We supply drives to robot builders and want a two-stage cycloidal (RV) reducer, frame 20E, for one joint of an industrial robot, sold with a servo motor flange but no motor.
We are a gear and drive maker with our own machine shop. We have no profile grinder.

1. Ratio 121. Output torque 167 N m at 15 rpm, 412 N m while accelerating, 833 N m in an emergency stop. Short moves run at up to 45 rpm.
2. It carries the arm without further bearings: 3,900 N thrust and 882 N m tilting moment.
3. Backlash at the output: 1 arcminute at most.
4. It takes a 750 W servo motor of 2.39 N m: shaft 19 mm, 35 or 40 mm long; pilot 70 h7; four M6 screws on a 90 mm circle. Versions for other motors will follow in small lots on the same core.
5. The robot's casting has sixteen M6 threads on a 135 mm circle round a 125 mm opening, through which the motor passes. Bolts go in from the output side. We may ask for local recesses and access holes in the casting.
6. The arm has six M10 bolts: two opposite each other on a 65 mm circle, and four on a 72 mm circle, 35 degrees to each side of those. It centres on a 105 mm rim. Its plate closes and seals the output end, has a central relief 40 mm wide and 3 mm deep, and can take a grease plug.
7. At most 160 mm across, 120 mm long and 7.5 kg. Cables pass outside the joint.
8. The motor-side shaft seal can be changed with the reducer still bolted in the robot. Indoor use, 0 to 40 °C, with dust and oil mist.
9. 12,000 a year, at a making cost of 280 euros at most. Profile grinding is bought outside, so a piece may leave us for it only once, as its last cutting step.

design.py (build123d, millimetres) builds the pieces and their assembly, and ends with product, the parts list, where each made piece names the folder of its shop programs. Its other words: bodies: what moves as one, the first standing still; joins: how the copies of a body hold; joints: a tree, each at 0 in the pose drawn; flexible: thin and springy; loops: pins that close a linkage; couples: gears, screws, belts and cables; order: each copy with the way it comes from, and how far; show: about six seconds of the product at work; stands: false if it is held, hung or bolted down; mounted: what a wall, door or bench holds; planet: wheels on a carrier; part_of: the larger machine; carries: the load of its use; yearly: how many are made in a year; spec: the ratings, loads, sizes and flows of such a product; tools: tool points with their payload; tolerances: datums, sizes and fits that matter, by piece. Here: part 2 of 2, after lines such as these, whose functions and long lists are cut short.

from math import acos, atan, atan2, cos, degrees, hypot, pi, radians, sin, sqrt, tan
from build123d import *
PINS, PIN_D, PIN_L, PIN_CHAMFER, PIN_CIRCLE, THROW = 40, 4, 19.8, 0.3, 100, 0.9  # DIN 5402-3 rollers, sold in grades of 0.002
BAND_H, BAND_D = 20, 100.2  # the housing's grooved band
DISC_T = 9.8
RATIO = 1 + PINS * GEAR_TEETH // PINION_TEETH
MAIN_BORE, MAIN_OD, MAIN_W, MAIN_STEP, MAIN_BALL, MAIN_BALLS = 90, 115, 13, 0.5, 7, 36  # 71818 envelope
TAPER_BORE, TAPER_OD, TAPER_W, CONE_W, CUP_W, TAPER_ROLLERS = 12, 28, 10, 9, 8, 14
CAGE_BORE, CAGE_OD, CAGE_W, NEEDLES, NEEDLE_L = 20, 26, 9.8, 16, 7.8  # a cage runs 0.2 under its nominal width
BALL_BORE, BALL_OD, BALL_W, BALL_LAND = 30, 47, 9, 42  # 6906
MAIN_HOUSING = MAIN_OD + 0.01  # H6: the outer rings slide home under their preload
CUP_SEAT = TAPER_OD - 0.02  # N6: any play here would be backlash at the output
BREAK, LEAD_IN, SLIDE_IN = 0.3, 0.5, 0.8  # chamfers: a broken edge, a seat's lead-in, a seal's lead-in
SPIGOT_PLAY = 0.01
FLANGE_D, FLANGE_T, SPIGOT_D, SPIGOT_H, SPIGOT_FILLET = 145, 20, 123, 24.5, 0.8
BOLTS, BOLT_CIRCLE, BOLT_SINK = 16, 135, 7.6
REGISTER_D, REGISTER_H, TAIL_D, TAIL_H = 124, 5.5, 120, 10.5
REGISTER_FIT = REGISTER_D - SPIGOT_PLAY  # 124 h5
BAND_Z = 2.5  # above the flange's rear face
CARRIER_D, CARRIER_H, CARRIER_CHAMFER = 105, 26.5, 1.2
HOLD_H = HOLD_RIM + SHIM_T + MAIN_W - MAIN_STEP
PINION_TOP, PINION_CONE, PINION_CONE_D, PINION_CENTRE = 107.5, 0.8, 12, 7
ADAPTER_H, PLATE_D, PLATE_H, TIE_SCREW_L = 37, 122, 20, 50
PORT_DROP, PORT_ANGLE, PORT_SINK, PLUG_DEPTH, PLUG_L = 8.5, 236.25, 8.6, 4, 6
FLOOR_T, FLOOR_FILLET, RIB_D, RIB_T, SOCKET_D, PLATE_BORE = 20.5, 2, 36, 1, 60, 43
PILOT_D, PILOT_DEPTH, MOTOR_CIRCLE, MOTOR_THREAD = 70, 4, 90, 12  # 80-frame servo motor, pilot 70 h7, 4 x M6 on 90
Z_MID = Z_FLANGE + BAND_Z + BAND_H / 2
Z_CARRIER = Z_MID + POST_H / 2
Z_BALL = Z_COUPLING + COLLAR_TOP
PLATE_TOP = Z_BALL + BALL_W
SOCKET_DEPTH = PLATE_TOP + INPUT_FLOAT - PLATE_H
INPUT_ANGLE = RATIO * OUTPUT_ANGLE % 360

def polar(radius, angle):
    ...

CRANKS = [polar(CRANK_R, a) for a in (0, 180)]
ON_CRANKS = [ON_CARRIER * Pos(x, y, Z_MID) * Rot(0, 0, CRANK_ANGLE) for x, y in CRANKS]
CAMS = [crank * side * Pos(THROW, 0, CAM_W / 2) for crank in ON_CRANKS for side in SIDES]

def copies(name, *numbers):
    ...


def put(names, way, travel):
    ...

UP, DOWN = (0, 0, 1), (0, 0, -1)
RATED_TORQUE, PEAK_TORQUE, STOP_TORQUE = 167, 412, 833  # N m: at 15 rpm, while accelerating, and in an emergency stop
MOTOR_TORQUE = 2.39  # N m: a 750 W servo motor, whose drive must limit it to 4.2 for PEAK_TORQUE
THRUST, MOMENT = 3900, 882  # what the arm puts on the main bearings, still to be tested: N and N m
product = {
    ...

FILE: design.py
    "joins": [
        ["Main bearing inner ring-1", "Output carrier-1", "press"],
        ["Main bearing inner ring-2", "Hold flange-1", "press"],
        *[[f"Carrier dowel-{n}", half, "press"] for n in (1, 2) for half in ("Output carrier-1", "Hold flange-1")],
        *[[f"Crank bearing cone-{n}", f"Crankshaft-{(n + 1) // 2}", "press"] for n in (1, 2, 3, 4)],
        *[[f"{name}-{n}", "Output carrier-1" if n % 2 else "Hold flange-1", how] for name, how in (("Crank bearing cup", "press"), ("Bore circlip", "snap")) for n in (1, 2, 3, 4)],
        *[[f"Gear circlip-{n}", f"Crankshaft-{n}", "snap"] for n in (1, 2)],
        ["Pinion shaft-1", "Input coupling-1", "press"],
        ["Key-1", "Pinion shaft-1", "press"],
        ["Input bearing inner ring-1", "Input coupling-1", "press"],
        ["Input circlip-1", "Input coupling-1", "snap"],
        ["Output seal-1", "Pin housing-1", "press"],
        ["Input seal-1", "Adapter-1", "press"],
    ],
    "tolerances": {  # the spigots that centre the motor, and the seats that centre the discs in the ring of pins
        "Pin housing": {"features": [{"at": [REGISTER_FIT / 2, 0, 2 * LEAD_IN - REGISTER_H], "size": "js5"},
                                     *[{"at": [MAIN_HOUSING / 2, 0, z], "position": 0.01} for z in (BAND_Z - MAIN_W / 2, BAND_Z + BAND_H + MAIN_W / 2)]]},
        "Adapter": {"features": [{"at": [REGISTER_D / 2, 0, ADAPTER_H - REGISTER_H], "size": "H6"},
                                 {"at": [SOCKET_D / 2, 0, SOCKET_DEPTH / 2], "size": "H6", "position": 0.025}]},
        "Motor plate": {"features": [{"at": [(SOCKET_D - SPIGOT_PLAY) / 2, 0, (PLATE_H + PLATE_TOP) / 2], "size": "js6"}]},
        **{name: {"features": [{"at": [x, y, z], "d": d, "position": 0.008} for x, y in CRANKS]}
           for name, d, z in (("Output carrier", CUP_SEAT, CUP_W), ("Hold flange", CUP_SEAT, HOLD_H - CUP_W), ("Cycloid disc", CAGE_OD, DISC_T / 2))},
    },
    # Sold without a motor: no drives, cables or boards
    "joints": [
        {"name": "input", "type": "hinge", "on": "housing", "moves": "input shaft", "at": [0, 0, Z_BALL + BALL_W / 2], "axis": UP},
        {"name": "output", "type": "hinge", "on": "housing", "moves": "carrier", "at": [0, 0, Z_MID], "axis": UP},
        *[{"name": f"crank {n}", "type": "hinge", "on": "carrier", "moves": f"crankshaft {n}", "at": list(ON_CRANKS[n - 1].position), "axis": UP} for n in (1, 2)],
        {"name": "front eccentric", "type": "hinge", "on": "crankshaft 1", "moves": "front disc", "at": list(CAMS[0].position), "axis": UP},
        {"name": "rear eccentric", "type": "hinge", "on": "crankshaft 1", "moves": "rear disc", "at": list(CAMS[1].position), "axis": UP},
    ],
    "loops": [
        {"between": ["front disc", "crankshaft 2"], "at": list(CAMS[2].position), "axis": UP},
        {"between": ["rear disc", "crankshaft 2"], "at": list(CAMS[3].position), "axis": UP},
    ],
    "couples": [
        *[{"follows": f"crank {n}", "drive": "input", "ratio": -PINS / RATIO, "between": [f"Spur gear-{n}", "Pinion shaft-1"], "planet": True} for n in (1, 2)],
        {"follows": "output", "drive": "crank 1", "ratio": -1 / PINS, "between": ["Cycloid disc-1", "Ring pin-38"]},
    ],
    "order": [
        {"group": "rear half", "steps": [
            {"put": ["Hold flange-1"]},
            put(copies("Bore circlip", 2, 4), DOWN, 10),
            put(copies("Crank spacer", 1, 2), UP, 15),
            put(copies("Crank bearing cup", 2, 4), UP, 15),
            put(["Main shim-1"], UP, 20),
            put(["Main bearing inner ring-2", "Main bearing outer ring-2"], UP, 20)]},
        {"group": "front half", "steps": [
            {"put": ["Output carrier-1"]},
            put(copies("Bore circlip", 1, 3), UP, 20),
            put(copies("Crank bearing cup", 1, 3), DOWN, 35),
            put(["Main bearing inner ring-1", "Main bearing outer ring-1"], DOWN, 40)]},
        {"group": "crank set", "steps": [
            {"put": ["Crankshaft-1"]},
            put(["Needle cage-1"], UP, 40),
            put(["Cycloid disc-1"], UP, 40),
            put(["Crankshaft-2"], DOWN, 50),
            put(["Needle cage-3"], UP, 40),
            put(copies("Needle cage", 2, 4), DOWN, 30),
            put(["Cycloid disc-2"], DOWN, 30),  # its timing hole beside the other crank than the front disc's
            put(copies("Thrust washer", 1, 3), UP, 30),
            put(copies("Thrust washer", 2, 4), DOWN, 20),
            put(copies("Crank bearing cone", 1, 3), UP, 30),
            put(copies("Crank bearing cone", 2, 4), DOWN, 20)]},
        {"put": ["@rear half"]},
        put(["Pin housing-1"], UP, 30),
        # The discs drop freely into the empty band; each pin then slides in between them and its groove, which keep it upright
        put(["@crank set"], UP, 65),
        put(copies("Ring pin", *range(1, PINS + 1)), UP, 45),
        put(["@front half"], UP, 50),
        put(copies("Carrier dowel", 1, 2), DOWN, 35),
        put(copies("Carrier screw", 1, 2, 3, 4), DOWN, 40),
        put(copies("Spur gear", 1, 2), UP, 20),
        put(copies("Gear circlip", 1, 2), UP, 10),
        put(["Output seal-1"], UP, 15),
        put(["O-ring-1"], DOWN, 20),
        {"group": "keyed pinion", "steps": [
            {"put": ["Pinion shaft-1"]},
            put(["Key-1"], (*polar(1, INPUT_ANGLE), 0), 10)]},
        {"group": "input shaft", "steps": [
            {"put": ["Input coupling-1"]},
            put(["@keyed pinion"], UP, 20),
            put(["Input bearing inner ring-1", "Input bearing outer ring-1"], UP, 95),
            put(["Input circlip-1"], UP, 85),
            put(["Clamp screw-1"], (*polar(1, INPUT_ANGLE + 90), 0), 30)]},
        {"group": "input unit", "steps": [
            {"put": ["Motor plate-1"]},
            put(["@input shaft"], UP, 30),
            put(["Plug-2"], (0, 1, 0), 15)]},
        {"group": "motor flange", "steps": [
            {"put": ["Adapter-1"]},
            put(["Input seal-1"], DOWN, 25),
            put(["@input unit"], DOWN, 95),
            put(copies("Plate screw", 1, 2, 3, 4), DOWN, 35)]},
        put(["@motor flange"], DOWN, 70),
        put(copies("Adapter screw", 1, 2), DOWN, 75),
        # The reducer is sold with a film of grease only. Once the robot's arm has closed the gear pocket, about 140 cm3 of grade 00
        # grease is pumped in at the port until it covers the gears, and air or old grease leaves by the arm's plug; it is no piece here
        put(["Plug-1"], (*polar(1, PORT_ANGLE), 0), 15),
    ],
    "tools": [{"on": "Output carrier-1", "at": [0, 0, Z_CARRIER + CARRIER_H], "payload_kg": round(THRUST / 9.81)}],
    "carries": [{"on": ["Output carrier-1"], "newtons": THRUST}],
    "spec": {
        "size": [FLANGE_D, FLANGE_D, PINION_TOP],
        "grams": 6900,  # an estimate from the volumes of all pieces
        "mates": [["Pin housing-1", f"PCD {BOLT_CIRCLE}"], ["Motor plate-1", f"PCD {MOTOR_CIRCLE}"], ["Output carrier-1", "M10"]],
        "work": [{"drive": "input", "by": "motor", "out": "output", "travel": 360 / RATIO, "newtons": 1000 * RATED_TORQUE, "rated": 1000 * MOTOR_TORQUE}],
        "loads": [*[{"joint": "output", "newton_metres": torque} for torque in (PEAK_TORQUE, STOP_TORQUE)],
                  {"on": "Output carrier-1", "newtons": THRUST, "way": DOWN, "at": [0, 0, Z_CARRIER + CARRIER_H]},
                  {"on": "Output carrier-1", "newtons": THRUST, "way": [1, 0, 0], "at": [0, 0, Z_MID + 1000 * MOMENT / THRUST]}],
    },
    "show": [
        {"move": {"input": 720}, "seconds": 2, "steady": True},
        {"move": {"input": 90 * RATIO}, "seconds": 4},
    ],
}
